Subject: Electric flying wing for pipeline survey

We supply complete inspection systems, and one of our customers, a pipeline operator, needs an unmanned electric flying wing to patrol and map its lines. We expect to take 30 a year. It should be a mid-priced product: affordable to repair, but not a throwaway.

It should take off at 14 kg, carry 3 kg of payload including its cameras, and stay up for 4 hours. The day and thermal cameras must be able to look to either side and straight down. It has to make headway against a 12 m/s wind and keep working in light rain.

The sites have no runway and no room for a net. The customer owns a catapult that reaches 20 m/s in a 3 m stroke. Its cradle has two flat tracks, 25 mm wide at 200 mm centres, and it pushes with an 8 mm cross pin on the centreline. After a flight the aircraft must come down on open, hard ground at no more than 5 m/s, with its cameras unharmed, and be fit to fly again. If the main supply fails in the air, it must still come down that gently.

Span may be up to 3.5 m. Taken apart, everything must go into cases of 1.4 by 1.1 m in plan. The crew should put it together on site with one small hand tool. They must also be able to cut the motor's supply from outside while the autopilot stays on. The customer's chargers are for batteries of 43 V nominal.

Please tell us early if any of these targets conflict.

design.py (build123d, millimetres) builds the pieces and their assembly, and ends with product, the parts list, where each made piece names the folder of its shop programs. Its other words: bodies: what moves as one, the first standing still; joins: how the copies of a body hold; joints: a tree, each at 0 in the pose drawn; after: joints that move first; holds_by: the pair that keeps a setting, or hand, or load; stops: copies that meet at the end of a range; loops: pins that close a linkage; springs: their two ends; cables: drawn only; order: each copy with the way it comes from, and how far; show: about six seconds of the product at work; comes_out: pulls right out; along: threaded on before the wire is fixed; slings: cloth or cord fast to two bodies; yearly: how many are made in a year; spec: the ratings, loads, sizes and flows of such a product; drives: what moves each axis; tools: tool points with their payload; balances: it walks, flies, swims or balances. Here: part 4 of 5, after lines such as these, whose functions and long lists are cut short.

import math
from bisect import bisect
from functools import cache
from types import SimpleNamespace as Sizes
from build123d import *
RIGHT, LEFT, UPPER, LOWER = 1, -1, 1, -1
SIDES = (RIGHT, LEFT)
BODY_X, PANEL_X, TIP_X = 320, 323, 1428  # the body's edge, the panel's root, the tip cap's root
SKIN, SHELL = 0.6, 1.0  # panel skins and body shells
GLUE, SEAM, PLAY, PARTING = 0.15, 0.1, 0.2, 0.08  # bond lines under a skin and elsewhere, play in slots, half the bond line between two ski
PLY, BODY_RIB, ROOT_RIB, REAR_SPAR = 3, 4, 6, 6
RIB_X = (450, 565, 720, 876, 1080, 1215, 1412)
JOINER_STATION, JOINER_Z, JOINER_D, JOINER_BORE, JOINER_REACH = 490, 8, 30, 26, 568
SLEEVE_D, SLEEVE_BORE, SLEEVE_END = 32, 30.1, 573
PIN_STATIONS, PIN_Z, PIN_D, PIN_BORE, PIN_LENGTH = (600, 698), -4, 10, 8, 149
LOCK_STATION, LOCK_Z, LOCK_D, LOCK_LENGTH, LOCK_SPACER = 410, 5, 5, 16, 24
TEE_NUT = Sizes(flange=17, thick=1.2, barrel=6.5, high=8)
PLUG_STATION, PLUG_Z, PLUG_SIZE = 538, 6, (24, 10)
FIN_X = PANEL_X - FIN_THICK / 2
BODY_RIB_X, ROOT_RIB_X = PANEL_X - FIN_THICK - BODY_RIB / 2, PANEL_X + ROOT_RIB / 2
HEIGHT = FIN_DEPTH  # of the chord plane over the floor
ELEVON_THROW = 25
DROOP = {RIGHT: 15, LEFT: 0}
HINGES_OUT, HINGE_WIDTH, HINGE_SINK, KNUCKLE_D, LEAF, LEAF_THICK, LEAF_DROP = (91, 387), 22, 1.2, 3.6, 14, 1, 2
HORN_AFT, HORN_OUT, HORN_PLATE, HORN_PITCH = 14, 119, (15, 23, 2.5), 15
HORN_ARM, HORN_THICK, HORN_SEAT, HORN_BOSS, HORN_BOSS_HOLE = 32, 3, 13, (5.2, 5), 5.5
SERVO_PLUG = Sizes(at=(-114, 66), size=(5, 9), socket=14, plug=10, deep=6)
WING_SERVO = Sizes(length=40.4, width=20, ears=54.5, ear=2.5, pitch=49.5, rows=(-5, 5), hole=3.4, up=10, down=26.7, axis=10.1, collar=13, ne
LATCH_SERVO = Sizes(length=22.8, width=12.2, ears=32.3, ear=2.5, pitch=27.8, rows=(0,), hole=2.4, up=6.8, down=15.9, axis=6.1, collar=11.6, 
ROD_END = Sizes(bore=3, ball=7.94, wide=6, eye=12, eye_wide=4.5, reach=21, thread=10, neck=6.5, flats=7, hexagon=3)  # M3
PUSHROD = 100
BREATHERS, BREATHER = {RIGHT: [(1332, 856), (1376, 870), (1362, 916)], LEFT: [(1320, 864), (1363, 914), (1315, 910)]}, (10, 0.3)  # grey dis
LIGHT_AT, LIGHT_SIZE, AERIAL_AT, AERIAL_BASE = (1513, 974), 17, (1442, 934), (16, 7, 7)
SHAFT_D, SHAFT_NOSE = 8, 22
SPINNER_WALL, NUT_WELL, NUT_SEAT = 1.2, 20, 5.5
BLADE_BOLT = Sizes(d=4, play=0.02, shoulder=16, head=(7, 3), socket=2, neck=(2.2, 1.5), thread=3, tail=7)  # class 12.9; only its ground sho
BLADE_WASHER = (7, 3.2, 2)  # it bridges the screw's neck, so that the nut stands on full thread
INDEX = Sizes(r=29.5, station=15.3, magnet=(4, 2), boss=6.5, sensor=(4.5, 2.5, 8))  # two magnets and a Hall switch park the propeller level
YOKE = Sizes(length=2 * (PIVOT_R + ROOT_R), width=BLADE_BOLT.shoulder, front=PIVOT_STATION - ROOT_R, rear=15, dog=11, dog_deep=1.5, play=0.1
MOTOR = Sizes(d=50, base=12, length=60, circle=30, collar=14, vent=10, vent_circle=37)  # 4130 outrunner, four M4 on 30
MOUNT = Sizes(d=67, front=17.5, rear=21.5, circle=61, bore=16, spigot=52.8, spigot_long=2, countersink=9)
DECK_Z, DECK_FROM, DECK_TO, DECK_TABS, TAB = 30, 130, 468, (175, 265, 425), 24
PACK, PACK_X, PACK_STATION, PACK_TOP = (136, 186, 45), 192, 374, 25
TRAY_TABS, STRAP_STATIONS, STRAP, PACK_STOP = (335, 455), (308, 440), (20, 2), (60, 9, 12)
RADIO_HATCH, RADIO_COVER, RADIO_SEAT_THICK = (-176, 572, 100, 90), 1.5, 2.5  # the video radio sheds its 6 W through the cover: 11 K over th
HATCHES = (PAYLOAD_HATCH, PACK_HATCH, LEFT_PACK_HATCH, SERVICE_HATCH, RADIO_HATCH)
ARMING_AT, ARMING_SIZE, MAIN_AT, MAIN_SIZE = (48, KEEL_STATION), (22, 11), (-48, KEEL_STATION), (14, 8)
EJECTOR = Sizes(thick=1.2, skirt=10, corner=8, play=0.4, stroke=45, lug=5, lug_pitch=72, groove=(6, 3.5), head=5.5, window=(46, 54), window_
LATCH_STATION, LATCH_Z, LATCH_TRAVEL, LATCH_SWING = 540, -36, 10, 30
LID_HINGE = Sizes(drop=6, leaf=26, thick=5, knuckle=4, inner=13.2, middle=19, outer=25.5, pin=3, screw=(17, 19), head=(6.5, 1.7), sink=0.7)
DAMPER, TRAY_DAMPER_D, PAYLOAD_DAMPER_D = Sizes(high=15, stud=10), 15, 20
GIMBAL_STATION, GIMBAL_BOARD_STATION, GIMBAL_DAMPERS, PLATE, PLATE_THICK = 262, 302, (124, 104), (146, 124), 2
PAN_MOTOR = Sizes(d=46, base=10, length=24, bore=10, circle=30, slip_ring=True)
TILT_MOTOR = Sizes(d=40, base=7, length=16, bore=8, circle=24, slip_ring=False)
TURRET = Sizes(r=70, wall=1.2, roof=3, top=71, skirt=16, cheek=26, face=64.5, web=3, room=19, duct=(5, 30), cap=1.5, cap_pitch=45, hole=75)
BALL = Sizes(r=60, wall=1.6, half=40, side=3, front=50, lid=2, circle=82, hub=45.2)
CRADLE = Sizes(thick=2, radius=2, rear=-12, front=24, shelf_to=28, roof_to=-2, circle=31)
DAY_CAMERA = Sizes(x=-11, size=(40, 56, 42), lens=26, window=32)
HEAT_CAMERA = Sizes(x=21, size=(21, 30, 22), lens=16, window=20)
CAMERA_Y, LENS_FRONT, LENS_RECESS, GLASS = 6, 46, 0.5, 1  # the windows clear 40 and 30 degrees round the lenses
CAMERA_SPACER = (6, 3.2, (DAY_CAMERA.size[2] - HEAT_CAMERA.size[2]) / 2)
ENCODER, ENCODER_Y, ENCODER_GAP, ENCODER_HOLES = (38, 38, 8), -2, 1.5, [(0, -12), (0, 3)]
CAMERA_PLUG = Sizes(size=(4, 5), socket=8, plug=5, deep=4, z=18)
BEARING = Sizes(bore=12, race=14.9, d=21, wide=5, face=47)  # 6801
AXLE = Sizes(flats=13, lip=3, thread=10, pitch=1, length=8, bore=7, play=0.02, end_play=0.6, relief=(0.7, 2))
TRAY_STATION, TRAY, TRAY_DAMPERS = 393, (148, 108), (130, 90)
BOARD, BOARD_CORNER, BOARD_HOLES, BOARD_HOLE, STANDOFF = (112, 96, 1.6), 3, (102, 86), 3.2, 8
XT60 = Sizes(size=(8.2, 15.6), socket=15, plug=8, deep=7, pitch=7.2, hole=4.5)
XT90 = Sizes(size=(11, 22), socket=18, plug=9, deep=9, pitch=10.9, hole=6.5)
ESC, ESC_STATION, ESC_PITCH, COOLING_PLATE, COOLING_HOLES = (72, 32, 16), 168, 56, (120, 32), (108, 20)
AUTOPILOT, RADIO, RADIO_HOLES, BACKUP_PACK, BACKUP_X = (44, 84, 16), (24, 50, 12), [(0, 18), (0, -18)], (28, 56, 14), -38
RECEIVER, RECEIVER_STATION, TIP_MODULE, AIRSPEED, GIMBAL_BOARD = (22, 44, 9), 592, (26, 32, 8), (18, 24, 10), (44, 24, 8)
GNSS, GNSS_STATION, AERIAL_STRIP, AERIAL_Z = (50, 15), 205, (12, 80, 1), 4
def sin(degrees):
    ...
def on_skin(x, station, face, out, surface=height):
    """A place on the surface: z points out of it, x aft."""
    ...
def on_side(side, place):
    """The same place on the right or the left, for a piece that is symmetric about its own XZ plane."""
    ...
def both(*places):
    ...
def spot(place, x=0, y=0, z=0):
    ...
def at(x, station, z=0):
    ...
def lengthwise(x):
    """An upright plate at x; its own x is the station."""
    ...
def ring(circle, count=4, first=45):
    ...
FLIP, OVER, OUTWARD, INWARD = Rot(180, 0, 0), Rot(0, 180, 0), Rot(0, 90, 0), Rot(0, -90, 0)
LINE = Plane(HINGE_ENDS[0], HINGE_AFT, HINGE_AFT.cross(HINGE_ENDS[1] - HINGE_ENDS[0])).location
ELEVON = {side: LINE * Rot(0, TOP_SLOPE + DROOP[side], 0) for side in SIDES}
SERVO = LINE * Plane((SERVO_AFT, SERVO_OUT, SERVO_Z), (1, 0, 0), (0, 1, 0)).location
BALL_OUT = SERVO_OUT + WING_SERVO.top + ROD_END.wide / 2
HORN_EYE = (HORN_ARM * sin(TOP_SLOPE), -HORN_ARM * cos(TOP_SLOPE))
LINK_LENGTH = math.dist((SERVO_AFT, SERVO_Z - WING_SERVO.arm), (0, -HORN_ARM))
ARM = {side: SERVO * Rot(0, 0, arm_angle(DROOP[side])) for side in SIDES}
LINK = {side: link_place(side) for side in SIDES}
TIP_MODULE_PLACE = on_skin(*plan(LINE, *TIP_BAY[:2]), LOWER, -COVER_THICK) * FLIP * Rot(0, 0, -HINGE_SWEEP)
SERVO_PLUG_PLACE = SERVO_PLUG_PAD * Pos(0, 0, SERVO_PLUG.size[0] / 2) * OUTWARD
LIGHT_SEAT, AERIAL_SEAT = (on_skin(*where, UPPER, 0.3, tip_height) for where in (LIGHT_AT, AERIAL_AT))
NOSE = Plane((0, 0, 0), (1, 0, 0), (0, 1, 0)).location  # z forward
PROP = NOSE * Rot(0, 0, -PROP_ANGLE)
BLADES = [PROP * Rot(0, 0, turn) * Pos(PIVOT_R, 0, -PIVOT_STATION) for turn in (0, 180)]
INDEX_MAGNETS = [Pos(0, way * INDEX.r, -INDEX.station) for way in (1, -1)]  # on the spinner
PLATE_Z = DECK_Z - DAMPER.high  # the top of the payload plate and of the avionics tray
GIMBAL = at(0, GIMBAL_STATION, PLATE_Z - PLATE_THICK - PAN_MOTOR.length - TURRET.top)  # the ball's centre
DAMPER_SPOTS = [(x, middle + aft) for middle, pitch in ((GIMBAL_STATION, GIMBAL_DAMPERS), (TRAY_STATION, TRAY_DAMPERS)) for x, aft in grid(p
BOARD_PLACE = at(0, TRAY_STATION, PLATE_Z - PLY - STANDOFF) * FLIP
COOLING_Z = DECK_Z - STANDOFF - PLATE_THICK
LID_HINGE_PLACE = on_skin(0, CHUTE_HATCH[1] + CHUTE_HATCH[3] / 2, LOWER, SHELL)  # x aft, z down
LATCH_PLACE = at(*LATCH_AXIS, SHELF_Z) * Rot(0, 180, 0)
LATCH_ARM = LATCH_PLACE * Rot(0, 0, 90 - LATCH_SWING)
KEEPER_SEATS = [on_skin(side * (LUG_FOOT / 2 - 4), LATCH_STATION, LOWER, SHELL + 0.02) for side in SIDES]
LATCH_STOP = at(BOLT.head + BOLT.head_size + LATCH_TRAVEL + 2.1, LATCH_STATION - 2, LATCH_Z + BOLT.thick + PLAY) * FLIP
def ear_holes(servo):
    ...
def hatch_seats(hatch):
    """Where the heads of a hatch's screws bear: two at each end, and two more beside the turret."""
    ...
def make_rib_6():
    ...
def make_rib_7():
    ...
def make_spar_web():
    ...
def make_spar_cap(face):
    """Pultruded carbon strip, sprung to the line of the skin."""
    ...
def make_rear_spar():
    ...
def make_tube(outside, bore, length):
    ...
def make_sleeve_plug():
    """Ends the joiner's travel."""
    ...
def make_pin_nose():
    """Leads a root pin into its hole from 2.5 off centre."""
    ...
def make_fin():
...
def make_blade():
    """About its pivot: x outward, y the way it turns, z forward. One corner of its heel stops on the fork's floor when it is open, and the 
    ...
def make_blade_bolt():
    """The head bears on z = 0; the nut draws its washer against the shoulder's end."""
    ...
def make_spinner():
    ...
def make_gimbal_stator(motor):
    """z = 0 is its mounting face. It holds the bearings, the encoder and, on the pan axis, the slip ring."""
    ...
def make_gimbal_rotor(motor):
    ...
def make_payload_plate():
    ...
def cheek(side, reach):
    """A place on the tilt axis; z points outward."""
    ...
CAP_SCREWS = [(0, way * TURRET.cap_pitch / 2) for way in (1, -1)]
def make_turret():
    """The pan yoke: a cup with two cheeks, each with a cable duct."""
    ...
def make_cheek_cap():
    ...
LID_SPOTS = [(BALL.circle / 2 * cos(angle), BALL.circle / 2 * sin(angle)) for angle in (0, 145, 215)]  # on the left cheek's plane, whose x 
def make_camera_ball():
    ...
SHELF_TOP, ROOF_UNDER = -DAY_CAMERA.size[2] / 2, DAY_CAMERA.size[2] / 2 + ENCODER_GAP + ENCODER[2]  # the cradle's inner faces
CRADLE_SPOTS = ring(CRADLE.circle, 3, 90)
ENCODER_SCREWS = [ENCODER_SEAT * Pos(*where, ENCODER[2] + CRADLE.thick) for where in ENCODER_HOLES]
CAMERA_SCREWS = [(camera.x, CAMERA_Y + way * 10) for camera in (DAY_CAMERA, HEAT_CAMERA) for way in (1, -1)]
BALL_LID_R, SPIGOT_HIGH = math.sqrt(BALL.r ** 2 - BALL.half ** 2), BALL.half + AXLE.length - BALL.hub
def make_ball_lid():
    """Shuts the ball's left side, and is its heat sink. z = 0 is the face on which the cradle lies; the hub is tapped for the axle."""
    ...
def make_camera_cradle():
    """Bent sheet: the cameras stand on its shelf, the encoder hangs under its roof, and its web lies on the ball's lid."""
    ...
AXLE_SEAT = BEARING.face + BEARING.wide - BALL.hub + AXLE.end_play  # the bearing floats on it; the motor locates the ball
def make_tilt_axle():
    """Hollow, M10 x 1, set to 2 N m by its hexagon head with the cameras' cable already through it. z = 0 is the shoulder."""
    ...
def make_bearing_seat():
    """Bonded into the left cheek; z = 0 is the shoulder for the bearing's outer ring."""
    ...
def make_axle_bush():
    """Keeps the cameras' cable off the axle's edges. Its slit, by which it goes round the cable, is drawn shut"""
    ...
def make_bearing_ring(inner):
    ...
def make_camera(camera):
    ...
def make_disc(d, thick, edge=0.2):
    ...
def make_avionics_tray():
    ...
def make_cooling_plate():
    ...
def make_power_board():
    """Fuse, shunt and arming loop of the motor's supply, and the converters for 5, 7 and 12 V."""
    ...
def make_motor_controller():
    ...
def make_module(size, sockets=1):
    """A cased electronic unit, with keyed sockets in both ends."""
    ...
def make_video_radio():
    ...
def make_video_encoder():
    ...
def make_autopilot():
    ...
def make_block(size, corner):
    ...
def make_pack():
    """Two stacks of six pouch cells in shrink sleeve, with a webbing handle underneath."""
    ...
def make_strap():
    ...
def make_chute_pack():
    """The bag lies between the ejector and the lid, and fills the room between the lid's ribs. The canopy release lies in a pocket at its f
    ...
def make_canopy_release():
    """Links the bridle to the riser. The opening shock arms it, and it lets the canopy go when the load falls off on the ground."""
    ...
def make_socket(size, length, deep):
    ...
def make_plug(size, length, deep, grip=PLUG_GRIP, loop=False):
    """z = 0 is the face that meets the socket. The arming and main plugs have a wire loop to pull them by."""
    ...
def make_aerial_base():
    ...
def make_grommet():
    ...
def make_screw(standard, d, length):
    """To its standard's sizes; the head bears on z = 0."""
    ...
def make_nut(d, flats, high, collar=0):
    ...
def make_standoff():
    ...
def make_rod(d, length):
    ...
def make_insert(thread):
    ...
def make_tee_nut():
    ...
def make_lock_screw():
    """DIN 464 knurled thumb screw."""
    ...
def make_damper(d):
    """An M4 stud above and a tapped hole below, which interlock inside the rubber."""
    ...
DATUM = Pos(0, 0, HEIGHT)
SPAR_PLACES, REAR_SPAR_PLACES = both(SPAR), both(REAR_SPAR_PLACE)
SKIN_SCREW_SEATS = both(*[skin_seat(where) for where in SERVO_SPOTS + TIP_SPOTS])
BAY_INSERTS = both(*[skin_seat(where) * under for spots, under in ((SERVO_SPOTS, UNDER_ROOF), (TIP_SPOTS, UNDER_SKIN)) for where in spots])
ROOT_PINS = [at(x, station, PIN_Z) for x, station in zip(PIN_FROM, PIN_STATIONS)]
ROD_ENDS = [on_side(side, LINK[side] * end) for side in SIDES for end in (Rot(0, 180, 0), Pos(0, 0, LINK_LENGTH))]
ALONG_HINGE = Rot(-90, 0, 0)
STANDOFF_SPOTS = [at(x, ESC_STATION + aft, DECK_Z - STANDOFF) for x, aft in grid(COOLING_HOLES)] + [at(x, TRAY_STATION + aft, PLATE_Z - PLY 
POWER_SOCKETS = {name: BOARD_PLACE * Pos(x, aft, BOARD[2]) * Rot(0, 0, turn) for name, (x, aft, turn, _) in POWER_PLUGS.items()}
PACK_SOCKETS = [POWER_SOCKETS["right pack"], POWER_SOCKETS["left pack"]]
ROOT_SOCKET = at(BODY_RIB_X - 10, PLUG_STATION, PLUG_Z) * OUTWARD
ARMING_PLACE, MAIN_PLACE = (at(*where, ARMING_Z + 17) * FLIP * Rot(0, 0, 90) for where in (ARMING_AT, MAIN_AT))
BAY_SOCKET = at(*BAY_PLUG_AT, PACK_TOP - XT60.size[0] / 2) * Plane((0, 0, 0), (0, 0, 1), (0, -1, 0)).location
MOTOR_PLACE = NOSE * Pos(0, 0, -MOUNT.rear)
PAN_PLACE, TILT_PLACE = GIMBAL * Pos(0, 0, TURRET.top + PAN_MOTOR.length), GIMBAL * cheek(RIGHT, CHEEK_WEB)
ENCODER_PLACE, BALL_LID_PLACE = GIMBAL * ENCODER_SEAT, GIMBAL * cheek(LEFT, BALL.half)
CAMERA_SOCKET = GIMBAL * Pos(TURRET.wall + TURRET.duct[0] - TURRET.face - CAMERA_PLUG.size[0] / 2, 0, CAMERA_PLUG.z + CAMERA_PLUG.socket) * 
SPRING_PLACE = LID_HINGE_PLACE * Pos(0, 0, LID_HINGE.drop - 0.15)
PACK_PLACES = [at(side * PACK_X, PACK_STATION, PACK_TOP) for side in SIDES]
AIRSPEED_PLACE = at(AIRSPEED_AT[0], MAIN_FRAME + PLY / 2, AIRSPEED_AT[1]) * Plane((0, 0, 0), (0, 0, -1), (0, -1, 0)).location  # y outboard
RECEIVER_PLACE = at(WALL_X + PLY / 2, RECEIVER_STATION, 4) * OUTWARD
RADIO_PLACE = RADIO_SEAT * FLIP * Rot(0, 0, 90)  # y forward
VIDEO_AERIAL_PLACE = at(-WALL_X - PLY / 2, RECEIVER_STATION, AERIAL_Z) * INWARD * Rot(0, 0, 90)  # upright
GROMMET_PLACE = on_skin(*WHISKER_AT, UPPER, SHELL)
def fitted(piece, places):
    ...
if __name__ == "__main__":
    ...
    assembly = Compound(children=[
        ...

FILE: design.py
        *fitted(make_rib_6(), both(lengthwise(RIB_X[5]))),  # Rib 6
        *fitted(make_rib_7(), both(lengthwise(RIB_X[6]))),  # Rib 7
        *fitted(make_spar_web(), SPAR_PLACES),  # Spar web
        *fitted(make_spar_cap(UPPER), SPAR_PLACES),  # Upper spar cap
        *fitted(make_spar_cap(LOWER), SPAR_PLACES),  # Lower spar cap
        *fitted(make_rear_spar(), REAR_SPAR_PLACES),  # Rear spar
        *fitted(make_tube(SLEEVE_D, SLEEVE_BORE, SLEEVE_END - PANEL_X), both(at(PANEL_X, JOINER_STATION, JOINER_Z) * OUTWARD)),  # Panel sleeve
        *fitted(make_sleeve_plug(), both(at(SLEEVE_END, JOINER_STATION, JOINER_Z) * OUTWARD)),  # Sleeve plug
        *fitted(make_tube(PIN_D, PIN_BORE, PIN_LENGTH), both(*[pin * OUTWARD for pin in ROOT_PINS])),  # Root pin
        *fitted(make_pin_nose(), both(*[pin * INWARD for pin in ROOT_PINS])),  # Pin nose
        *fitted(make_tee_nut(), both(at(PANEL_X + ROOT_RIB, LOCK_STATION, LOCK_Z) * OUTWARD)),  # Lock nut
        *fitted(make_lock_screw(), both(at(BODY_RIB_X - BODY_RIB / 2, LOCK_STATION, LOCK_Z) * INWARD)),  # Lock screw
        *fitted(make_socket(PLUG_SIZE[::-1], PANEL_X - BODY_RIB_X + 10, 7), [ROOT_SOCKET, at(10 - BODY_RIB_X, PLUG_STATION, PLUG_Z) * INWARD]),  # Root socket
        *fitted(make_plug(PLUG_SIZE[::-1], 12, 7, -PLAY), [at(side * PANEL_X, PLUG_STATION, PLUG_Z) * turn for side, turn in ((RIGHT, OUTWARD), (LEFT, INWARD))]),  # Root plug
        *fitted(make_fin(), both(lengthwise(FIN_X))),  # Fin

        DATUM * ELEVON[RIGHT] * make_right_elevon(),  # Right elevon-1
        DATUM * on_side(LEFT, ELEVON[LEFT]) * make_left_elevon(),  # Left elevon-1
        *fitted(make_hinge_leaf(-1), both(*[LINE * Pos(0, out, 0) for out in HINGES_OUT])),  # Fixed leaf
        *fitted(make_hinge_leaf(1), [on_side(side, ELEVON[side] * Pos(0, out, 0)) for side in SIDES for out in HINGES_OUT]),  # Moving leaf
        DATUM * LINE * make_hinge_tape(RIGHT),  # Right hinge tape-1
        DATUM * on_side(LEFT, LINE) * make_hinge_tape(LEFT),  # Left hinge tape-1
        DATUM * ELEVON[RIGHT] * make_right_horn(),  # Right horn-1
        DATUM * on_side(LEFT, ELEVON[LEFT]) * make_left_horn(),  # Left horn-1
        *fitted(make_horn_plate(), [on_side(side, ELEVON[side] * Pos(HORN_AFT, HORN_OUT, HINGE_SINK)) for side in SIDES]),  # Horn plate
        *fitted(make_screw("TAPPING", 2.2, 16), [on_side(side, ELEVON[side] * Pos(*where, -HORN_SEAT) * FLIP) for side in SIDES for where in HORN_SCREWS]),  # Horn screw
        DATUM * make_right_servo_frame(),  # Right servo frame-1
        DATUM * make_left_servo_frame(),  # Left servo frame-1
        DATUM * make_right_servo_cover(),  # Right servo cover-1
        DATUM * make_left_servo_cover(),  # Left servo cover-1
        *fitted(make_servo_case(WING_SERVO), both(SERVO)),  # Servo case
        *fitted(make_servo_output(), [on_side(side, ARM[side]) for side in SIDES]),  # Servo output
        *fitted(make_screw("TAPPING", 2.9, 9.5), both(*[SERVO * Pos(*hole, WING_SERVO.ear) for hole in ear_holes(WING_SERVO)])),  # Servo screw
        *fitted(make_socket(SERVO_PLUG.size, SERVO_PLUG.socket, SERVO_PLUG.deep), both(SERVO_PLUG_PLACE * Pos(0, 0, -SERVO_PLUG.socket))),  # Servo socket
        *fitted(make_plug(SERVO_PLUG.size, SERVO_PLUG.plug, SERVO_PLUG.deep), both(SERVO_PLUG_PLACE)),  # Servo plug
        *fitted(make_rod_end(), ROD_ENDS),  # Rod end
        *fitted(make_rod_end_ball(), ROD_ENDS),  # Rod end ball
        *fitted(make_rod(3, PUSHROD), [on_side(side, LINK[side] * Pos(0, 0, (LINK_LENGTH - PUSHROD) / 2)) for side in SIDES]),  # Pushrod
        *fitted(make_nut(3, 5.5, 2.4), [end * Pos(0, 0, -ROD_END.reach) * FLIP for end in ROD_ENDS]),  # Jam nut
        *fitted(make_screw("ISO4762", 3, 10), [on_side(side, ARM[side] * Pos(WING_SERVO.arm, 0, WING_SERVO.top + ROD_END.wide)) for side in SIDES]),  # Arm bolt
        *fitted(make_screw("ISO4762", 3, 14), [on_side(side, ELEVON[side] * Pos(HORN_EYE[0], BALL_OUT + ROD_END.wide / 2, HORN_EYE[1]) * ALONG_HINGE) for side in SIDES]),  # Horn bolt
        *fitted(make_nut(3, 5.5, 2.4, 1.6), [on_side(side, ELEVON[side] * Pos(HORN_EYE[0], BALL_OUT - ROD_END.wide / 2 - HORN_THICK, HORN_EYE[1]) * ALONG_HINGE * FLIP) for side in SIDES]),  # Horn nut
        DATUM * make_right_tip_tray(),  # Right tip tray-1
        DATUM * make_left_tip_tray(),  # Left tip tray-1
        DATUM * TIP_MODULE_PLACE * make_module(TIP_MODULE),  # Telemetry radio-1
        DATUM * on_side(LEFT, TIP_MODULE_PLACE) * make_module(TIP_MODULE),  # Compass-1
        *fitted(make_insert(3), BAY_INSERTS),  # Bay insert
        *fitted(make_screw("ISO7380", 3, 6), SKIN_SCREW_SEATS),  # Bay screw
        *fitted(make_disc(*BREATHER, 0.1), [on_side(side, on_skin(*where, UPPER, SKIN + GLUE)) for side in SIDES for where in BREATHERS[side]]),  # Breather
        *fitted(make_block((LIGHT_SIZE, LIGHT_SIZE, 2.5), 1), both(LIGHT_SEAT)),  # Position light
        *fitted(make_aerial_base(), both(AERIAL_SEAT)),  # Aerial base

        DATUM * make_nose_ring(),  # Nose ring-1
        *fitted(make_insert(3), [MOTOR_PLACE * Pos(*where) for where in ring(MOUNT.circle)]),  # Nose insert
        DATUM * MOTOR_PLACE * make_motor_mount(),  # Motor mount-1
        *fitted(make_screw("ISO7380", 3, 8), [NOSE * Pos(*where, -MOUNT.front) for where in ring(MOUNT.circle)]),  # Mount screw
        DATUM * MOTOR_PLACE * make_motor_stator(),  # Motor stator-1
        DATUM * PROP * Pos(0, 0, -MOUNT.rear) * make_motor_rotor(),  # Motor rotor-1
        *fitted(make_screw("ISO10642", 4, 10), [NOSE * Pos(*where, -MOUNT.front - 0.02) for where in ring(MOTOR.circle)]),  # Motor screw
        DATUM * PROP * make_yoke(),  # Yoke-1
        *fitted(make_blade(), BLADES),  # Blade
        *fitted(make_blade_bolt(), [blade * Pos(0, YOKE.width / 2, 0) * ALONG_HINGE for blade in BLADES]),  # Blade bolt
        *fitted(make_tube(*BLADE_WASHER), [blade * Pos(0, -YOKE.width / 2, 0) * ALONG_HINGE * FLIP for blade in BLADES]),  # Blade washer
        *fitted(make_nut(3, 5.5, 2.4, 1.6), [blade * Pos(0, -YOKE.width / 2 - BLADE_WASHER[2], 0) * ALONG_HINGE * FLIP for blade in BLADES]),  # Blade nut
        DATUM * PROP * make_spinner(),  # Spinner-1
        *fitted(make_disc(*INDEX.magnet), [PROP * magnet for magnet in INDEX_MAGNETS]),  # Index magnet
        DATUM * MOTOR_PLACE * Pos(0, -INDEX.r, -INDEX.sensor[2] - PLAY) * make_block(INDEX.sensor, 0.3),  # Index sensor-1
        DATUM * PROP * Pos(0, 0, -NUT_SEAT) * make_nut(SHAFT_D, 13, 6.8, 2.4),  # Propeller nut-1

        DATUM * make_chute_box(),  # Chute box-1
        DATUM * make_chute_lid(),  # Chute lid-1
        DATUM * make_latch_keeper(),  # Latch keeper-1
        *fitted(make_screw("TAPPING", 2.2, 6.5), KEEPER_SEATS),  # Keeper screw
        DATUM * make_lid_bracket(),  # Lid bracket-1
        DATUM * LID_HINGE_PLACE * make_lid_bumper(),  # Lid bumper-1
        DATUM * LID_HINGE_PLACE * Pos(0, -LID_HINGE.outer + 0.5, LID_HINGE.drop) * ALONG_HINGE * make_rod(LID_HINGE.pin, 2 * LID_HINGE.outer - 1),  # Lid pin-1
        DATUM * SPRING_PLACE * make_lid_spring(),  # Lid spring-1
        *fitted(make_insert(3), lid_screw_places(-SHELL - LID_HINGE.sink)),  # Bracket insert
        *fitted(make_screw("ISO7380", 3, 10), lid_screw_places(LID_HINGE.thick - LID_HINGE.head[1])),  # Bracket screw
        DATUM * at(0, LATCH_STATION, LATCH_Z) * make_latch_bolt(),  # Latch bolt-1
        DATUM * LATCH_PLACE * make_servo_case(LATCH_SERVO),  # Latch servo case-1
        DATUM * LATCH_ARM * make_latch_spline(),  # Latch servo output-1
        DATUM * LATCH_ARM * make_latch_crank(),  # Latch crank-1
        DATUM * LATCH_ARM * Pos(0, 0, LATCH_SERVO.top) * make_screw("ISO4762", 2, 5),  # Crank screw-1
        *fitted(make_screw("TAPPING", 2.2, 9.5), [LATCH_PLACE * Pos(*hole, LATCH_SERVO.ear) for hole in ear_holes(LATCH_SERVO)] + [LATCH_STOP]),  # Latch screw
        DATUM * EJECTOR_PLACE * make_ejector_plate(),  # Ejector plate-1
        DATUM * EJECTOR_PLACE * Pos(0, 0, EJECTOR.thick) * make_ejector_spring(),  # Ejector spring-1
        *fitted(make_insert(3), EJECTOR_STOPS),  # Ejector insert
        *fitted(make_screw("ISO4762", 3, 5), EJECTOR_STOPS),  # Ejector screw
        DATUM * make_chute_pack(),  # Parachute-1
        DATUM * RELEASE_PLACE * make_canopy_release(),  # Canopy release-1

        *fitted(make_damper(PAYLOAD_DAMPER_D), [at(*where, DECK_Z) for where in DAMPER_SPOTS[:4]]),  # Damper
        *fitted(make_damper(TRAY_DAMPER_D), [at(*where, DECK_Z) for where in DAMPER_SPOTS[4:]]),  # Tray damper
        *fitted(make_nut(4, 7, 3.2, 1.8), [at(*where, DECK_Z + PLY) for where in DAMPER_SPOTS]),  # Damper nut
        *fitted(make_screw("ISO7380", 4, 8), [at(*where, PLATE_Z - (PLATE_THICK if k < 4 else PLY)) * FLIP for k, where in enumerate(DAMPER_SPOTS)]),  # Damper screw
        DATUM * at(0, GIMBAL_STATION, PLATE_Z - PLATE_THICK) * make_payload_plate(),  # Payload plate-1
        DATUM * at(0, GIMBAL_BOARD_STATION, PLATE_Z) * make_module(GIMBAL_BOARD, 3),  # Gimbal controller-1
        DATUM * PAN_PLACE * make_gimbal_stator(PAN_MOTOR),  # Pan stator-1
        DATUM * PAN_PLACE * make_gimbal_rotor(PAN_MOTOR),  # Pan rotor-1
        DATUM * GIMBAL * make_turret(),  # Turret-1
        DATUM * TILT_PLACE * make_gimbal_stator(TILT_MOTOR),  # Tilt stator-1
        DATUM * TILT_PLACE * make_gimbal_rotor(TILT_MOTOR),  # Tilt rotor-1
        *fitted(make_screw("ISO7380", 3, 6), [PAN_PLACE * Pos(*where, PLATE_THICK) for where in ring(PAN_MOTOR.circle)]),  # Pan screw
        *fitted(make_screw("ISO7380", 3, 8), [PAN_PLACE * Pos(*where, -PAN_MOTOR.length - TURRET.roof) * FLIP for where in ring(PAN_MOTOR.circle)]),  # Turret screw
        *fitted(make_screw("ISO7380", 3, 8), [TILT_PLACE * Pos(*where, TURRET.web) for where in ring(TILT_MOTOR.circle)]),  # Tilt screw
        *fitted(make_screw("ISO7380", 3, 8), [TILT_PLACE * Pos(*where, -TILT_MOTOR.length - BALL.side) * FLIP for where in ring(TILT_MOTOR.circle)]),  # Ball screw
        DATUM * GIMBAL * make_camera_ball(),  # Camera ball-1
        DATUM * BALL_LID_PLACE * make_ball_lid(),  # Ball lid-1
        DATUM * GIMBAL * make_camera_cradle(),  # Camera cradle-1
        *fitted(make_screw("ISO7380", 3, 10), [BALL_LID_PLACE * Pos(*where, BALL.lid) for where in CRADLE_SPOTS]),  # Cradle screw
        *fitted(make_nut(3, 5.5, 2.4, 1.6), [BALL_LID_PLACE * Pos(*where, -CRADLE.thick) * FLIP for where in CRADLE_SPOTS]),  # Cradle nut
        *fitted(make_screw("TAPPING", 2.2, 9.5), [BALL_LID_PLACE * Pos(*where, BALL.lid) for where in LID_SPOTS]),  # Ball lid screw
        DATUM * GIMBAL * Pos(DAY_CAMERA.x, CAMERA_Y, 0) * make_camera(DAY_CAMERA),  # Day camera-1
        DATUM * GIMBAL * Pos(HEAT_CAMERA.x, CAMERA_Y, 0) * make_camera(HEAT_CAMERA),  # Thermal camera-1
        *fitted(make_tube(*CAMERA_SPACER), [GIMBAL * Pos(*where, SHELF_TOP) for where in CAMERA_SCREWS[2:]]),  # Camera spacer
        DATUM * ENCODER_PLACE * make_video_encoder(),  # Video encoder-1
        *fitted(make_screw("ISO7380", 3, 6), [GIMBAL * place for place in ENCODER_SCREWS]),  # Encoder screw
        *fitted(make_screw("ISO7380", 3, 6), [GIMBAL * Pos(*where, SHELF_TOP - CRADLE.thick) * FLIP for where in CAMERA_SCREWS[:2]]),  # Day camera screw
        *fitted(make_screw("ISO7380", 3, 16), [GIMBAL * Pos(*where, SHELF_TOP - CRADLE.thick) * FLIP for where in CAMERA_SCREWS[2:]]),  # Thermal camera screw
        DATUM * GIMBAL * Pos(DAY_CAMERA.x, BALL.front - GLASS, 0) * NOSE * make_disc(DAY_CAMERA.window, GLASS),  # Day window-1
        DATUM * GIMBAL * Pos(HEAT_CAMERA.x, BALL.front - GLASS, 0) * NOSE * make_disc(HEAT_CAMERA.window, GLASS),  # Thermal window-1
        DATUM * GIMBAL * cheek(LEFT, BEARING.face) * make_bearing_seat(),  # Bearing seat-1
        DATUM * GIMBAL * cheek(LEFT, BEARING.face) * make_bearing_ring(False),  # Bearing outer ring-1
        DATUM * GIMBAL * cheek(LEFT, BEARING.face) * make_bearing_ring(True),  # Bearing inner ring-1
        DATUM * GIMBAL * cheek(LEFT, BALL.hub) * make_tilt_axle(),  # Tilt axle-1
        DATUM * GIMBAL * cheek(LEFT, BALL.hub + AXLE_SEAT + AXLE.lip) * make_axle_bush(),  # Axle bush-1
        DATUM * CAMERA_SOCKET * make_socket(CAMERA_PLUG.size, CAMERA_PLUG.socket, CAMERA_PLUG.deep),  # Camera socket-1
        DATUM * CAMERA_SOCKET * Pos(0, 0, CAMERA_PLUG.socket) * make_plug(CAMERA_PLUG.size, CAMERA_PLUG.plug, CAMERA_PLUG.deep),  # Camera plug-1
        *fitted(make_cheek_cap(), [GIMBAL * cheek(side, TURRET.face) for side in SIDES]),  # Cheek cap
        *fitted(make_screw("TAPPING", 2.2, 6.5), [GIMBAL * cheek(side, TURRET.face + TURRET.cap) * Pos(*where) for side in SIDES for where in CAP_SCREWS]),  # Cap screw

        *fitted(make_pack(), PACK_PLACES),  # Battery pack
        *fitted(make_strap(), [at(side * PACK_X, station, PACK_TOP) for side in SIDES for station in STRAP_STATIONS]),  # Strap
        *fitted(make_socket(XT60.size, XT60.socket, XT60.deep), both(BAY_SOCKET)),  # Bay socket
        *fitted(make_plug(XT60.size, XT60.plug, XT60.deep), both(BAY_SOCKET * Pos(0, 0, XT60.socket))),  # Pack plug
        DATUM * at(0, TRAY_STATION, PLATE_Z) * make_avionics_tray(),  # Avionics tray-1
        DATUM * BOARD_PLACE * make_power_board(),  # Power board-1
        *fitted(make_socket(XT60.size, XT60.socket, XT60.deep), PACK_SOCKETS),  # Power socket
        *fitted(make_plug(XT60.size, XT60.plug, XT60.deep), [socket * Pos(0, 0, XT60.socket) for socket in PACK_SOCKETS]),  # Power plug
        DATUM * POWER_SOCKETS["motor"] * Pos(0, 0, XT60.plug) * OVER * make_plug(XT60.size, XT60.plug, XT60.deep),  # Motor socket-1
        DATUM * POWER_SOCKETS["motor"] * Pos(0, 0, XT60.plug + XT60.socket) * OVER * make_socket(XT60.size, XT60.socket, XT60.deep),  # Motor plug-1
        DATUM * POWER_SOCKETS["arming"] * make_socket(XT90.size, XT90.socket, XT90.deep),  # Loop socket-1
        DATUM * POWER_SOCKETS["arming"] * Pos(0, 0, XT90.socket) * make_plug(XT90.size, XT90.plug, XT90.deep),  # Loop plug-1
        DATUM * ARMING_PLACE * make_socket(ARMING_SIZE[::-1], 18, 9),  # Arming socket-1
        DATUM * ARMING_PLACE * Pos(0, 0, 18) * make_plug(ARMING_SIZE[::-1], 9, 9, loop=True),  # Arming plug-1

        DATUM * MAIN_PLACE * make_socket(MAIN_SIZE[::-1], 18, 9),  # Main socket-1
        DATUM * MAIN_PLACE * Pos(0, 0, 18) * make_plug(MAIN_SIZE[::-1], 9, 9, loop=True),  # Main plug-1
        *fitted(make_standoff(), STANDOFF_SPOTS),  # Standoff
        *fitted(make_screw("ISO7380", 3, 6), [place * Pos(0, 0, STANDOFF + PLY) for place in STANDOFF_SPOTS]),  # Upper standoff screw
        *fitted(make_screw("ISO7380", 3, 5), [place * Pos(0, 0, -(PLATE_THICK if k < 4 else BOARD[2])) * FLIP for k, place in enumerate(STANDOFF_SPOTS)]),  # Lower standoff screw
        DATUM * at(0, ESC_STATION, COOLING_Z) * make_cooling_plate(),  # Cooling plate-1
        DATUM * at(0, ESC_STATION, COOLING_Z) * FLIP * make_motor_controller(),  # Motor controller-1
        *fitted(make_screw("ISO7380", 3, 6), [at(side * ESC_PITCH / 2, ESC_STATION, COOLING_Z + PLATE_THICK) for side in SIDES]),  # Controller screw
        DATUM * at(0, TRAY_STATION, PLATE_Z) * make_autopilot(),  # Autopilot-1
        DATUM * RADIO_PLACE * make_video_radio(),  # Video radio-1
        *fitted(make_screw("ISO7380", 3, 6), [RADIO_PLACE * Pos(*where, -RADIO_COVER) * FLIP for where in RADIO_HOLES]),  # Radio screw
        DATUM * at(BACKUP_X, TRAY_STATION, PLATE_Z) * make_block(BACKUP_PACK, 2),  # Backup battery-1
        DATUM * at(0, GNSS_STATION, DECK_Z + PLY) * make_disc(*GNSS, 6),  # Satellite receiver-1
        DATUM * VIDEO_AERIAL_PLACE * make_block(AERIAL_STRIP, 1),  # Video aerial-1
        DATUM * RECEIVER_PLACE * make_module(RECEIVER),  # Control receiver-1
        DATUM * GROMMET_PLACE * make_grommet(),  # Grommet-1
        DATUM * AIRSPEED_PLACE * make_module(AIRSPEED),  # Airspeed sensor-1
    ])


# ================================================================ The product

HANDS = {RIGHT: "Right", LEFT: "Left"}
UP, DOWN, FORWARD, AFT = (0, 0, 1), (0, 0, -1), (0, 1, 0), (0, -1, 0)


def copies(name, first=1, last=None):
    return [f"{name}-{k}" for k in range(first, (last or first) + 1)]


def share(name, side, each=1):
    """The copies of a shared piece that lie on one side: the right ones come first."""
    return copies(name, 1 + each * (side == LEFT), each * (1 + (side == LEFT)))


def own(name, side):
    """The copy of a handed piece."""
    return [f"{HANDS[side]} {name}-1"]


def point(place, x=0, y=0, z=0):
    return list(spot(DATUM * place, x, y, z))


def axis(place, x=0, y=0, z=1):
    return list(spot(place, x, y, z) - place.position)


def made(material, finish, *names, **words):
    return {name: {"folder": name.lower().replace(" ", "_"), "material": material, "finish": finish, **words} for name in names}


def handed(*names):
    return [f"{hand} {name}" for name in names for hand in HANDS.values()]


def standard(size, *names, **words):
    return {name: {"bought": size, **words} for name in names}


def unit(name, what, material, finish, grams, **words):
    return {name: {"bought": what, "material": material, "finish": finish, "grams": grams, **words}}


def thread(male, d, pitch, start, end):
    return {"male": male, "d": d, "pitch": pitch, "from": list(start), "to": list(end)}


def tapped(d, pitch, spots, start, end):
    return [thread(False, d, pitch, (*where, start), (*where, end)) for where in spots]


def joined(how, ones, *others):
    """Each of the first copies with each of the others."""
    return [[one, other, how] for one in ones for group in others for other in group]


def paired(how, ones, others):
    return [[one, other, how] for one, other in zip(ones, others)]


def put(names, way=None, travel=20, **words):
    return {"put": names, **({"from": list(way), "travel": travel} if way else {}), **words}


def put_each(names, places, travel=20):
    """Each along its own axis."""
    return [put([name], axis(place), travel) for name, place in zip(names, places)]


def group(name, way, travel, *steps):
    return [{"group": name, "steps": list(steps)}, put([f"@{name}"], way, travel)]


def run(d, finish, *stops, body="airframe", side=RIGHT):
    """A cable through points (x, station, z), each with the way it heads there (x, aft, up) if that isn't the way of its neighbours."""
    spots = [Vector(side * stop[0], -stop[1], stop[2] + HEIGHT) for stop in stops]
    ways = [Vector(side * stop[3][0], -stop[3][1], stop[3][2]) if len(stop) > 3 else (spots[min(k + 1, len(spots) - 1)] - spots[k]).normalized() + (spots[k] - spots[max(k - 1, 0)]).normalized()
            if 0 < k < len(stops) - 1 else spots[1] - spots[0] if k == 0 else spots[-1] - spots[-2] for k, stop in enumerate(stops)]
    return {"d": d, "finish": finish, "through": [[body, list(where), list(way.normalized())] for where, way in zip(spots, ways)]}


def cores(d, finishes, *stops, **words):
    """A lead of several cores, laid round one another along the same way."""
    across, lay = Vector(1, 2, 3), []
    for body, where, way in run(d, None, *stops, **words)["through"]:
        across = (across - Vector(way) * across.dot(Vector(way))).normalized()
        lay.append((body, Plane(where, across, way).location, way))
    return [{"d": d, "finish": finish, "through": [[body, list(spot(place, *offset)), way] for body, place, way in lay]}
            for finish, offset in zip(finishes, ring(d / sin(180 / len(finishes)), len(finishes)))]


def stop_at(place, x=0, y=0, z=0, way=None):
    where = spot(place, x, y, z)
    heading = [(lambda v: (v[0], -v[1], v[2]))(axis(place, *way))] if way else []
    return (where.X, -where.Y, where.Z, *heading)


WHITE, NYLON, BLACK, WOOD = "#e3e7f0 paint", "light grey plastic", "black plastic", "plywood"
MOTOR_NAME = "brushless outrunner motor 4130, ventilated, 230 KV, 44 V, 36 A, with two ball bearings, shaft 8 with M8"
SERVO_NAME, LATCH_SERVO_NAME = "hobby servo standard 60 g, digital, metal gears, 6 to 7.4 V, 2 N m, with aluminium arm", "hobby servo micro 16 g, digital, metal gears, 4.8 to 8.4 V, 0.4 N m"
PAN_NAME, TILT_NAME = "brushless gimbal motor 4108, 12 V, 0.2 N m, with bearings, encoder and a slip ring of 18 ways for power, signals and Ethernet", "brushless gimbal motor 3506, 12 V, 0.12 N m, with bearings and encoder"
CHUTE_NAME = "packed annular parachute 3 m of light ripstop, drag coefficient 2.2, for 15.5 kg at 4 m/s, with slider, bag, pilot chute, bridle and a self-arming ground release of 3 kN"
ROD_END_NAME, HINGE_NAME = "female rod end M3, right-hand, bore 3, 2.4 kN", "pinned nylon hinge 22 x 28"
DAMPER_THREADS = [thread(True, 4, 0.7, (0, 0, 0), (0, 0, DAMPER.stud)), thread(False, 4, 0.7, (0, 0, -DAMPER.high), (0, 0, 7 - DAMPER.high))]

PIECES = {
    **made("ASA", WHITE, "Upper shell", "Lower shell", *handed("upper skin", "lower skin")),
    **made("ASA", "white plastic", *handed("nose strip")),
    **made("plywood", WOOD, "Bay wall", "Body rib", "Front frame", "Main frame", "Rear frame", "Front bow", "Rear bow", "Deck", "Pack tray", "Avionics tray", "Root rib", "Spar web", "Rear spar", "Lock spacer",
           *[f"Rib {k + 1}" for k in range(len(RIB_X))]),
    **made("plywood", "#727678 paint", "Fin"),
    **made("cedar", WHITE, *handed("elevon")),
    **made("foam", "black foam", "Root pad", "Lid bumper", *handed("back pad")),
    **made("PA12", WHITE, "Payload hatch", "Service hatch", "Chute lid", "Lid bracket", "Spinner", "Pitot mast", *handed("tip", "pack hatch", "servo frame", "servo cover", "tip tray")),
    **made("PA12", NYLON, "Payload frame", "Service frame", "Radio frame", "Chute box", "Ejector plate", "Latch keeper", "Keel block", "Bridle anchor", "Nose ring", "Pack stop", "Sleeve plug", "Pin nose",
           *handed("pack frame", "skid", "rear skid", "body strip")),
    **made("PA12", "white plastic", "Horn plate", *handed("horn")),
    **made("PA12", "#c4c7cc paint", "Turret", "Cheek cap", "Camera ball"),
    **made("aluminium 6061-T6", "aluminium", "Ball lid", threads=tapped(AXLE.thread, AXLE.pitch, [(0, 0)], BALL.hub - BALL.half, -SPIGOT_HIGH)),
    **made("aluminium 5052-H32", "aluminium", "Camera cradle"),
    **made("aluminium 5052-H32", WHITE, "Radio cover"),
    **made("aluminium 6061-T6", "aluminium", "Tilt axle", threads=[thread(True, AXLE.thread, AXLE.pitch, (0, 0, -AXLE.relief[1]), (0, 0, -AXLE.length))]),
    **made("aluminium 6061-T6", "aluminium", "Motor mount", "Payload plate", "Cooling plate", "Bearing seat"),
    **made("aluminium 7075-T6", "aluminium", "Yoke"),
    **made("stainless steel 304", "stainless steel", "Launch hook", "Latch bolt"),
    **made("stainless spring steel 301", "stainless steel", "Lid spring", flexible=True),
    **made("stainless steel 304", "stainless steel", "Ejector spring"),
    **made("FR4", "green", "Power board"),

    **unit("Joiner", "carbon fibre tube 30 x 26 x 1136", "carbon fibre", "#1d1e20 plastic", 310),
    **unit("Body sleeve", "carbon fibre sleeve tube 32 x 30.1 x 646", "carbon fibre", "#1d1e20 plastic", 90),
    **unit("Panel sleeve", "carbon fibre sleeve tube 32 x 30.1 x 250", "carbon fibre", "#1d1e20 plastic", 35),
    **unit("Root pin", "carbon fibre tube 10 x 8 x 149", "carbon fibre", "#1d1e20 plastic", 6.5),
    **unit("Upper spar cap", "pultruded carbon fibre strip 10 x 2", "carbon fibre", "#1d1e20 plastic", 37),
    **unit("Lower spar cap", "pultruded carbon fibre strip 10 x 2", "carbon fibre", "#1d1e20 plastic", 37),
    **{name: {"bought": "rigid PVC foam core sheet 6 mm, 48 kg/m3, cut to the bays", "material": "foam", "finish": "#d9cf9a plastic", "grams": 74} for name in handed("upper core", "lower core")},
    **unit("Breather", "self-adhesive membrane vent 10 x 0.3, on polyester backing", "PET", "#9a9b9f plastic", 0.03),
    **unit("Lock nut", "tee nut M5 x 8, steel", "steel", "zinc steel", 3, threads=tapped(5, 0.8, [(0, 0)], TEE_NUT.thick, TEE_NUT.thick - TEE_NUT.high)),
    **unit("Lock screw", "knurled thumb screw M5 x 16, with collar and nylon locking patch, head 20 x 11.5", "stainless steel 303", "stainless steel", 17, threads=[thread(True, 5, 0.8, (0, 0, 0), (0, 0, -LOCK_LENGTH))]),
    **unit("Root socket", "keyed blind-mating socket, 8 poles, 5 A", "PA6", "green plastic", 4),
    **unit("Root plug", "keyed blind-mating plug, 8 poles, 5 A", "PA6", "green plastic", 4),
    **unit("Fixed leaf", HINGE_NAME, "PA6", "white plastic", 0.5),
    **unit("Moving leaf", HINGE_NAME, "PA6", "white plastic", 0.4),
    **{name: {"bought": "self-adhesive glass cloth tape 46 x 0.15", "material": "fabric", "finish": "#dcdfe6 plastic", "grams": 4, "flexible": True} for name in handed("hinge tape")},
    **unit("Servo case", SERVO_NAME, "PA6-GF30", BLACK, 57),
    **unit("Servo output", SERVO_NAME, "aluminium", "aluminium", 4, threads=tapped(3, 0.5, [(WING_SERVO.arm, 0)], WING_SERVO.top, WING_SERVO.top - WING_SERVO.arm_thick)),
    **unit("Servo socket", "keyed locking cable socket, 3 poles, 3 A", "PA6", BLACK, 0.6),
    **unit("Servo plug", "keyed locking cable plug, 3 poles, 3 A", "PA6", BLACK, 0.6),
    **unit("Rod end", ROD_END_NAME, "zinc steel", "zinc steel", 4.5, threads=tapped(3, 0.5, [(0, 0)], -ROD_END.reach, ROD_END.thread - ROD_END.reach)),
    **unit("Rod end ball", ROD_END_NAME, "bearing steel", "chrome", 1.5),
    **unit("Pushrod", "threaded rod M3 x 100, stainless", "stainless steel 304", "stainless steel", 4.4, threads=[thread(True, 3, 0.5, (0, 0, 0), (0, 0, PUSHROD))]),
    **unit("Telemetry radio", "telemetry radio module 868 MHz, 1 W, 5 V", "ABS", "blue plastic", 15),
    **unit("Compass", "compass and beacon radio module, CAN, 5 V", "ABS", "blue plastic", 12),
    **unit("Position light", "LED position light 17 x 17, 5 V, 0.5 W", "PC", "#9a9da6 plastic", 1.5),
    **unit("Aerial base", "whisker aerial base 868 MHz", "ABS", BLACK, 2),
    **unit("Motor stator", MOTOR_NAME, "steel and copper", "copper", 240, threads=tapped(4, 0.7, ring(MOTOR.circle), 0, -8)),
    **unit("Motor rotor", MOTOR_NAME, "steel", "blackened steel", 170, threads=[thread(True, SHAFT_D, 1.25, (0, 0, MOUNT.rear - NUT_SEAT - 2), (0, 0, MOUNT.rear + SHAFT_NOSE))]),
    **unit("Blade", "folding propeller blade 17 x 10, carbon, straight root 8 with stop heel, pivot 4", "carbon fibre", "#4b4d50 plastic", 20),
    **unit("Blade bolt", "socket shoulder screw 4 x 16, M3, class 12.9", "alloy steel", "blackened steel", 2.7,
           threads=[thread(True, BLADE_BOLT.thread, 0.5, (0, 0, -BLADE_BOLT.shoulder - BLADE_BOLT.neck[1]), (0, 0, -BLADE_BOLT.shoulder - BLADE_BOLT.tail))]),
    **unit("Blade washer", "thick hardened steel washer 3.2 x 7 x 2", "steel C45", "blackened steel", 0.45),
    **unit("Index sensor", "potted Hall switch on a lead, 5 V", "ABS", BLACK, 0.3),
    **unit("Latch servo case", LATCH_SERVO_NAME, "PA6-GF30", BLACK, 15),
    **unit("Latch servo output", LATCH_SERVO_NAME, "steel", "steel", 1, threads=tapped(2, 0.4, [(0, 0)], LATCH_SERVO.top - LATCH_SERVO.arm_thick, LATCH_SERVO.top - LATCH_SERVO.arm_thick - 5)),
    **unit("Latch crank", "splined servo arm 10 mm with steel crank pin", "aluminium", "aluminium", 0.6),
    **unit("Parachute", CHUTE_NAME, "fabric", "orange fabric", 620),
    **unit("Canopy release", CHUTE_NAME, "aluminium", "#8d1f1f paint", 26),
    **unit("Damper", "fail-safe rubber vibration isolator for hanging loads, 20 x 15, M4 stud and tapped hole, 200 N hanging, 480 N pressing and 60 N across", "steel, in rubber", "black rubber", 13, threads=DAMPER_THREADS),
    **unit("Tray damper", "fail-safe silicone vibration isolator for hanging loads, 15 x 15, M4 stud and tapped hole, 40 N", "steel, in silicone", "black rubber", 7, threads=DAMPER_THREADS),
    **unit("Gimbal controller", "two-axis brushless gimbal controller, 12 V, 3 A, with Ethernet passed through", "ABS", BLACK, 14),
    **unit("Pan stator", PAN_NAME, "aluminium and copper", "blackened steel", 72, threads=tapped(3, 0.5, ring(PAN_MOTOR.circle), 0, 1 - PAN_MOTOR.base)),
    **unit("Pan rotor", PAN_NAME, "steel", "blackened steel", 50, threads=tapped(3, 0.5, ring(PAN_MOTOR.circle), -PAN_MOTOR.length, 6 - PAN_MOTOR.length)),
    **unit("Tilt stator", TILT_NAME, "aluminium and copper", "blackened steel", 42, threads=tapped(3, 0.5, ring(TILT_MOTOR.circle), 0, 1 - TILT_MOTOR.base)),
    **unit("Tilt rotor", TILT_NAME, "steel", "blackened steel", 28, threads=tapped(3, 0.5, ring(TILT_MOTOR.circle), -TILT_MOTOR.length, 6 - TILT_MOTOR.length)),
    **{name: {"bought": what, "material": "aluminium", "finish": "dark grey plastic", "grams": grams, "threads": tapped(3, 0.5, [(0, 10), (0, -10)], -camera.size[2] / 2, 6 - camera.size[2] / 2)}
       for name, what, grams, camera in (("Day camera", "zoom block camera 10 x, 12 V, 3 W", 120, DAY_CAMERA), ("Thermal camera", "thermal camera core 640 x 512, 5 V, 1 W", 35, HEAT_CAMERA))},
    **unit("Video encoder", "two-channel H.264 video encoder and recorder with Ethernet, 12 V, 2.5 W, with outputs of 12 V and 5 V for its cameras", "aluminium", BLACK, 20,
           threads=tapped(3, 0.5, ENCODER_HOLES, ENCODER[2], ENCODER[2] - 6)),
    **unit("Camera spacer", "aluminium round spacer M3 x 10, plain, outside 6", "aluminium", "aluminium", 0.55),
    **unit("Camera socket", "keyed locking micro cable socket, 6 poles, 1 A", "PA6", "white plastic", 0.2),
    **unit("Camera plug", "keyed locking micro cable plug, 6 poles, 1 A", "PA6", "white plastic", 0.2),
    **unit("Day window", "coated glass window 32 x 1", "glass", "clear", 2),
    **unit("Thermal window", "germanium window 20 x 1", "germanium", "chrome", 1.7),
    **unit("Axle bush", "slit flanged silicone cable bush 7.6 x 5 x 18", "silicone", "black rubber", 0.6),
    **standard("BEARING 6801", "Bearing outer ring", "Bearing inner ring"),
    **unit("Battery pack", "lithium-ion battery pack of 12 pouch cells 7 x 66 x 170, 43 V, 14 Ah, with protection board, thermistor and handle", "cells in PVC sleeve", "#2a5fb0 plastic", 2150),
    **unit("Strap", "hook-and-loop battery strap 20 x 2 x 450", "fabric", "black fabric", 8, flexible=True),
    **unit("Power socket", "XT60 board socket, male, 60 A", "PA6", "yellow plastic", 3.5),
    **unit("Power plug", "XT60 cable plug, female, 60 A", "PA6", "yellow plastic", 3.5),
    **unit("Motor socket", "XT60 board socket, female, 60 A", "PA6", "yellow plastic", 3.5),
    **unit("Motor plug", "XT60 cable plug, male, 60 A", "PA6", "yellow plastic", 3.5),
    **unit("Loop socket", "XT90 board socket, male, 90 A", "PA6", "yellow plastic", 7),
    **unit("Loop plug", "XT90 cable plug, female, 90 A", "PA6", "yellow plastic", 7),
    **unit("Bay socket", "XT60 cable socket, 60 A", "PA6", "yellow plastic", 3.5),
    **unit("Pack plug", "XT60 cable plug, 60 A", "PA6", "yellow plastic", 3.5),
    **unit("Main socket", "keyed latching socket, 4 poles, 60 V, 3 A", "PA6", BLACK, 2),
    **unit("Main plug", "keyed latching loop plug, two bridged pairs, 60 V, 3 A", "PA6", "blue plastic", 2.5),
    **unit("Arming socket", "XT90 anti-spark socket, 90 A", "PA6", "yellow plastic", 8),
    **unit("Arming plug", "XT90 loop plug, 90 A", "PA6", "red plastic", 10),
    **unit("Standoff", "hexagon standoff M3 x 8, female-female, 5.5 across flats, brass", "brass", "brass", 1.41, threads=[thread(False, 3, 0.5, (0, 0, end), (0, 0, STANDOFF / 2)) for end in (0, STANDOFF)]),
    **unit("Motor controller", "sensorless brushless speed controller 60 V, 80 A, with brake, settable current limit and index input for parking", "aluminium", "#8d1f1f paint", 85, threads=tapped(3, 0.5, [(side * ESC_PITCH / 2, 0) for side in SIDES], 0, 6)),
    **unit("Autopilot", "autopilot with two inertial units, barometer and two supply inputs, 5 V, 2.5 W", "ABS", "dark grey plastic", 40),
    **unit("Video radio", "digital video and data radio 2.4 GHz with Ethernet and serial ports, 12 V, 6 W, cooled through its base", "aluminium", "aluminium", 40, threads=tapped(3, 0.5, RADIO_HOLES, 0, 6)),
    **unit("Backup battery", "lithium iron phosphate battery 2S, 6.6 V, 0.7 Ah, 20 C, with protection and balancing board", "cells in foil", "#2a5fb0 plastic", 45),
    **unit("Satellite receiver", "satellite receiver with patch aerial, 5 V, 1 W", "ABS", BLACK, 35),
    **unit("Video aerial", "self-adhesive dipole aerial 2.4 GHz", "FR4", BLACK, 2),
    **unit("Control receiver", "manual control receiver 2.4 GHz with two whiskers, 5 V", "ABS", BLACK, 10),
    **unit("Airspeed sensor", "differential pressure airspeed sensor, 5 V", "ABS", BLACK, 5),
    **unit("Pitot tube", "pitot-static tube 4 x 100", "aluminium", "aluminium", 5),
    **unit("Grommet", "rubber grommet 4 x 2.4", "rubber EPDM", "grey rubber", 0.1),

    **standard("INSERT M3x4", "Hatch insert", "Bay insert", "Nose insert", "Bracket insert", "Ejector insert"),
    **standard("MAGNET 4x2", "Index magnet"),
    **standard("ISO7380 M3x6", "Hatch screw", "Pan screw", "Upper standoff screw", "Controller screw", "Radio screw", "Encoder screw", "Day camera screw"),
    **standard("ISO7380 M3x5", "Lower standoff screw"),
    **standard("ISO7380 M3x6", "Bay screw", finish="#85888f paint"),
    **standard("ISO7380 M3x8", "Mount screw", "Turret screw", "Tilt screw", "Ball screw"),
    **standard("ISO7380 M3x10", "Bracket screw", "Cradle screw"),
    **standard("ISO7380 M3x16", "Thermal camera screw"),
    **standard("ISO7380 M4x8", "Damper screw"),
    **standard("ISO10642 M4x10", "Motor screw"),
    **standard("ISO4762 M2x5", "Crank screw"),
    **standard("ISO4762 M3x5", "Ejector screw"),
    **standard("ISO4762 M3x10", "Arm bolt"),
    **standard("ISO4762 M3x14", "Horn bolt"),
    **standard("ISO4762 M5x30", "Hook screw"),
    **standard("TAPPING 2.2x6.5", "Keeper screw", "Cap screw"),
    **standard("TAPPING 2.2x9.5", "Latch screw", "Ball lid screw"),
    **standard("TAPPING 2.2x16", "Horn screw"),
    **standard("TAPPING 2.9x9.5", "Servo screw"),
    **standard("ISO4032 M3", "Jam nut"),
    **standard("ISO10511 M3", "Horn nut", "Blade nut", "Cradle nut"),
    **standard("ISO10511 M4", "Damper nut"),
    **standard("ISO7040 M5", "Hook nut"),
    **standard("ISO7040 M8", "Propeller nut"),
    **standard("ISO2338 3x50", "Lid pin"),
}


def link_share(name, side, end):
    """Of the two rod ends on one side, 0 is at the servo and 1 at the horn."""
    return [share(name, side, 2)[end]]


def wing_bodies(side):
    hand = HANDS[side].lower()
    return {f"{hand} elevon": own("elevon", side) + own("horn", side) + share("Moving leaf", side, 2) + share("Horn plate", side) + share("Horn screw", side, 2)
            + share("Horn bolt", side) + share("Horn nut", side) + link_share("Rod end ball", side, 1),
            f"{hand} servo arm": share("Servo output", side) + share("Arm bolt", side) + link_share("Rod end ball", side, 0),
            f"{hand} pushrod": share("Pushrod", side) + share("Rod end", side, 2) + share("Jam nut", side, 2)}


def hinge_axis(side):
    """Positive is trailing edge down."""
    return axis(on_side(side, LINE), 0, 1, 0)


def wing_joints(side):
    hand = HANDS[side].lower()
    return [{"name": f"{hand} elevon", "type": "hinge", "on": "airframe", "moves": f"{hand} elevon", "at": point(on_side(side, LINE * Pos(0, HINGES_OUT[0], 0))), "axis": hinge_axis(side),
             "range": [-ELEVON_THROW - DROOP[side], ELEVON_THROW - DROOP[side]]},
            {"name": f"{hand} servo", "type": "hinge", "on": "airframe", "moves": f"{hand} servo arm", "at": point(on_side(side, SERVO), z=WING_SERVO.top), "axis": hinge_axis(side)},
            {"name": f"{hand} ball link", "type": "hinge", "on": f"{hand} servo arm", "moves": f"{hand} pushrod", "at": point(on_side(side, LINK[side])), "axis": hinge_axis(side)}]


def rib_copies(side, first=1, last=len(RIB_X)):
    return [name for k in range(first, last + 1) for name in share(f"Rib {k}", side)]


def inserts_of(hatch):
    before = sum(len(hatch_seats(other)) for other in HATCHES[:HATCHES.index(hatch)])
    return copies("Hatch insert", before + 1, before + len(hatch_seats(hatch)))


def wing_joins(side):
    skins, root, caps = own("upper skin", side) + own("lower skin", side), share("Root rib", side), share("Upper spar cap", side) + share("Lower spar cap", side)
    tip_module = ["Telemetry radio-1" if side == RIGHT else "Compass-1"]
    return (joined("glue", skins, root, rib_copies(side), share("Rear spar", side), own("tip", side)) + paired("glue", skins, caps) + paired("glue", skins[:1], skins[1:])
            + paired("glue", skins, own("upper core", side) + own("lower core", side)) + joined("glue", own("nose strip", side), skins)
            + joined("glue", own("servo frame", side), skins, share("Spar web", side), share("Rear spar", side)) + joined("glue", skins[:1], share("Breather", side, 3))
            + joined("glue", share("Spar web", side), caps, root, rib_copies(side, 1, 6))
            + joined("glue", share("Panel sleeve", side), root, rib_copies(side, 1, 2), share("Sleeve plug", side))
            + joined("glue", share("Root pin", side, 2), root, rib_copies(side, 1, 1)) + paired("glue", share("Root pin", side, 2), share("Pin nose", side, 2))
            + joined("glue", root, share("Lock nut", side), share("Root plug", side))
            + joined("glue", share("Rear spar", side), share("Fixed leaf", side, 2)) + joined("glue", own("elevon", side), share("Moving leaf", side, 2))
            + joined("glue", own("hinge tape", side), skins[:1])
            + joined("glue", own("tip", side), share("Position light", side), share("Aerial base", side)) + joined("glue", own("tip tray", side), tip_module)
            + joined("glue", own("servo cover", side), share("Servo socket", side)) + joined("press", share("Servo socket", side), share("Servo plug", side))
            + joined("press", own("servo cover", side), share("Bay insert", side, 8)[:4]) + joined("press", own("tip tray", side), share("Bay insert", side, 8)[4:])
            + joined("glue", share("Body rib", side), share("Root pad", side), share("Lock spacer", side), share("Root socket", side), share("Pack tray", side))
            + joined("glue", share("Pack tray", side), share("Bay wall", side), share("Pack stop", side, 2), share("Bay socket", side), BOWS) + joined("press", share("Bay socket", side), share("Pack plug", side))
            + joined("glue", share("Bay wall", side), share("Bridle anchor", side)) + joined("glue", own("body strip", side), SHELLS)
            + joined("tie", share("Strap", side, 2), share("Pack tray", side), share("Battery pack", side))
            + joined("glue", ["Lower shell-1"], own("skid", side), own("rear skid", side)) + joined("glue", own("back pad", side), ["Deck-1", "Upper shell-1"], share("Pack tray", side)))


# "glue" under modules, aerials, signal sockets and the backup battery is foam tape, which is peeled off to change them
# "tie" is a hook-and-loop strap, drawn as a closed loop
SHELLS, FRAMES, WALLS = ["Upper shell-1", "Lower shell-1"], ["Front frame-1", "Main frame-1", "Rear frame-1"], copies("Bay wall", 1, 2)
HATCH_FRAMES = dict(zip(["Payload frame-1", "Right pack frame-1", "Left pack frame-1", "Service frame-1", "Radio frame-1"], HATCHES))
BOWS, BACK_PADS = ["Front bow-1", "Rear bow-1"], ["Right back pad-1", "Left back pad-1"]
BOARD_SOCKETS, BOARD_PLUGS = ([*copies(f"Power {half}", 1, 2), f"Motor {half}-1", f"Loop {half}-1"] for half in ("socket", "plug"))
JOINS = (wing_joins(RIGHT) + wing_joins(LEFT)
         + paired("glue", SHELLS[:1], SHELLS[1:]) + joined("glue", SHELLS, FRAMES, WALLS, copies("Body rib", 1, 2), ["Nose ring-1"]) + joined("glue", WALLS, FRAMES, ["Deck-1"])
         + joined("glue", ["Body sleeve-1"], WALLS, copies("Body rib", 1, 2), ["Keel block-1"])
         + joined("glue", ["Lower shell-1"], HATCH_FRAMES, ["Chute box-1", "Keel block-1", "Pitot mast-1"]) + joined("glue", BOWS, ["Deck-1", "Upper shell-1"], WALLS)
         + paired("glue", ["Lid bracket-1", "Keel block-1", "Nose ring-1", "Turret-1"], ["Lid bumper-1", "Main socket-1", "Index sensor-1", "Camera socket-1"])
         + joined("glue", ["Spinner-1"], copies("Index magnet", 1, 2)) + joined("press", ["Upper shell-1"], ["Grommet-1"])
         + joined("press", ["Chute box-1"], copies("Ejector insert", 1, 4)) + paired("press", ["Main socket-1", "Camera socket-1"], ["Main plug-1", "Camera plug-1"])
         + paired("glue", ["Pitot mast-1", "Keel block-1", "Deck-1", "Bay wall-1", "Bay wall-2", "Main frame-1", "Payload plate-1", "Lid bracket-1", "Bearing seat-1"],
                  ["Pitot tube-1", "Arming socket-1", "Satellite receiver-1", "Control receiver-1", "Video aerial-1", "Airspeed sensor-1", "Gimbal controller-1", "Lid pin-1", "Bearing outer ring-1"])
         + joined("glue", ["Avionics tray-1"], ["Autopilot-1", "Backup battery-1"]) + joined("glue", ["Camera ball-1"], ["Day window-1", "Thermal window-1"])
         + [join for frame, hatch in HATCH_FRAMES.items() for join in joined("press", [frame], inserts_of(hatch))]
         + joined("press", ["Nose ring-1"], copies("Nose insert", 1, 4)) + joined("press", ["Chute box-1"], copies("Bracket insert", 1, 2))
         + joined("press", ["Latch crank-1"], ["Latch servo output-1"]) + joined("press", ["Tilt axle-1"], ["Axle bush-1"]) + joined("glue", ["Turret-1"], ["Bearing seat-1"])
         + joined("solder", ["Power board-1"], BOARD_SOCKETS) + paired("press", BOARD_SOCKETS + ["Arming socket-1"], BOARD_PLUGS + ["Arming plug-1"]))
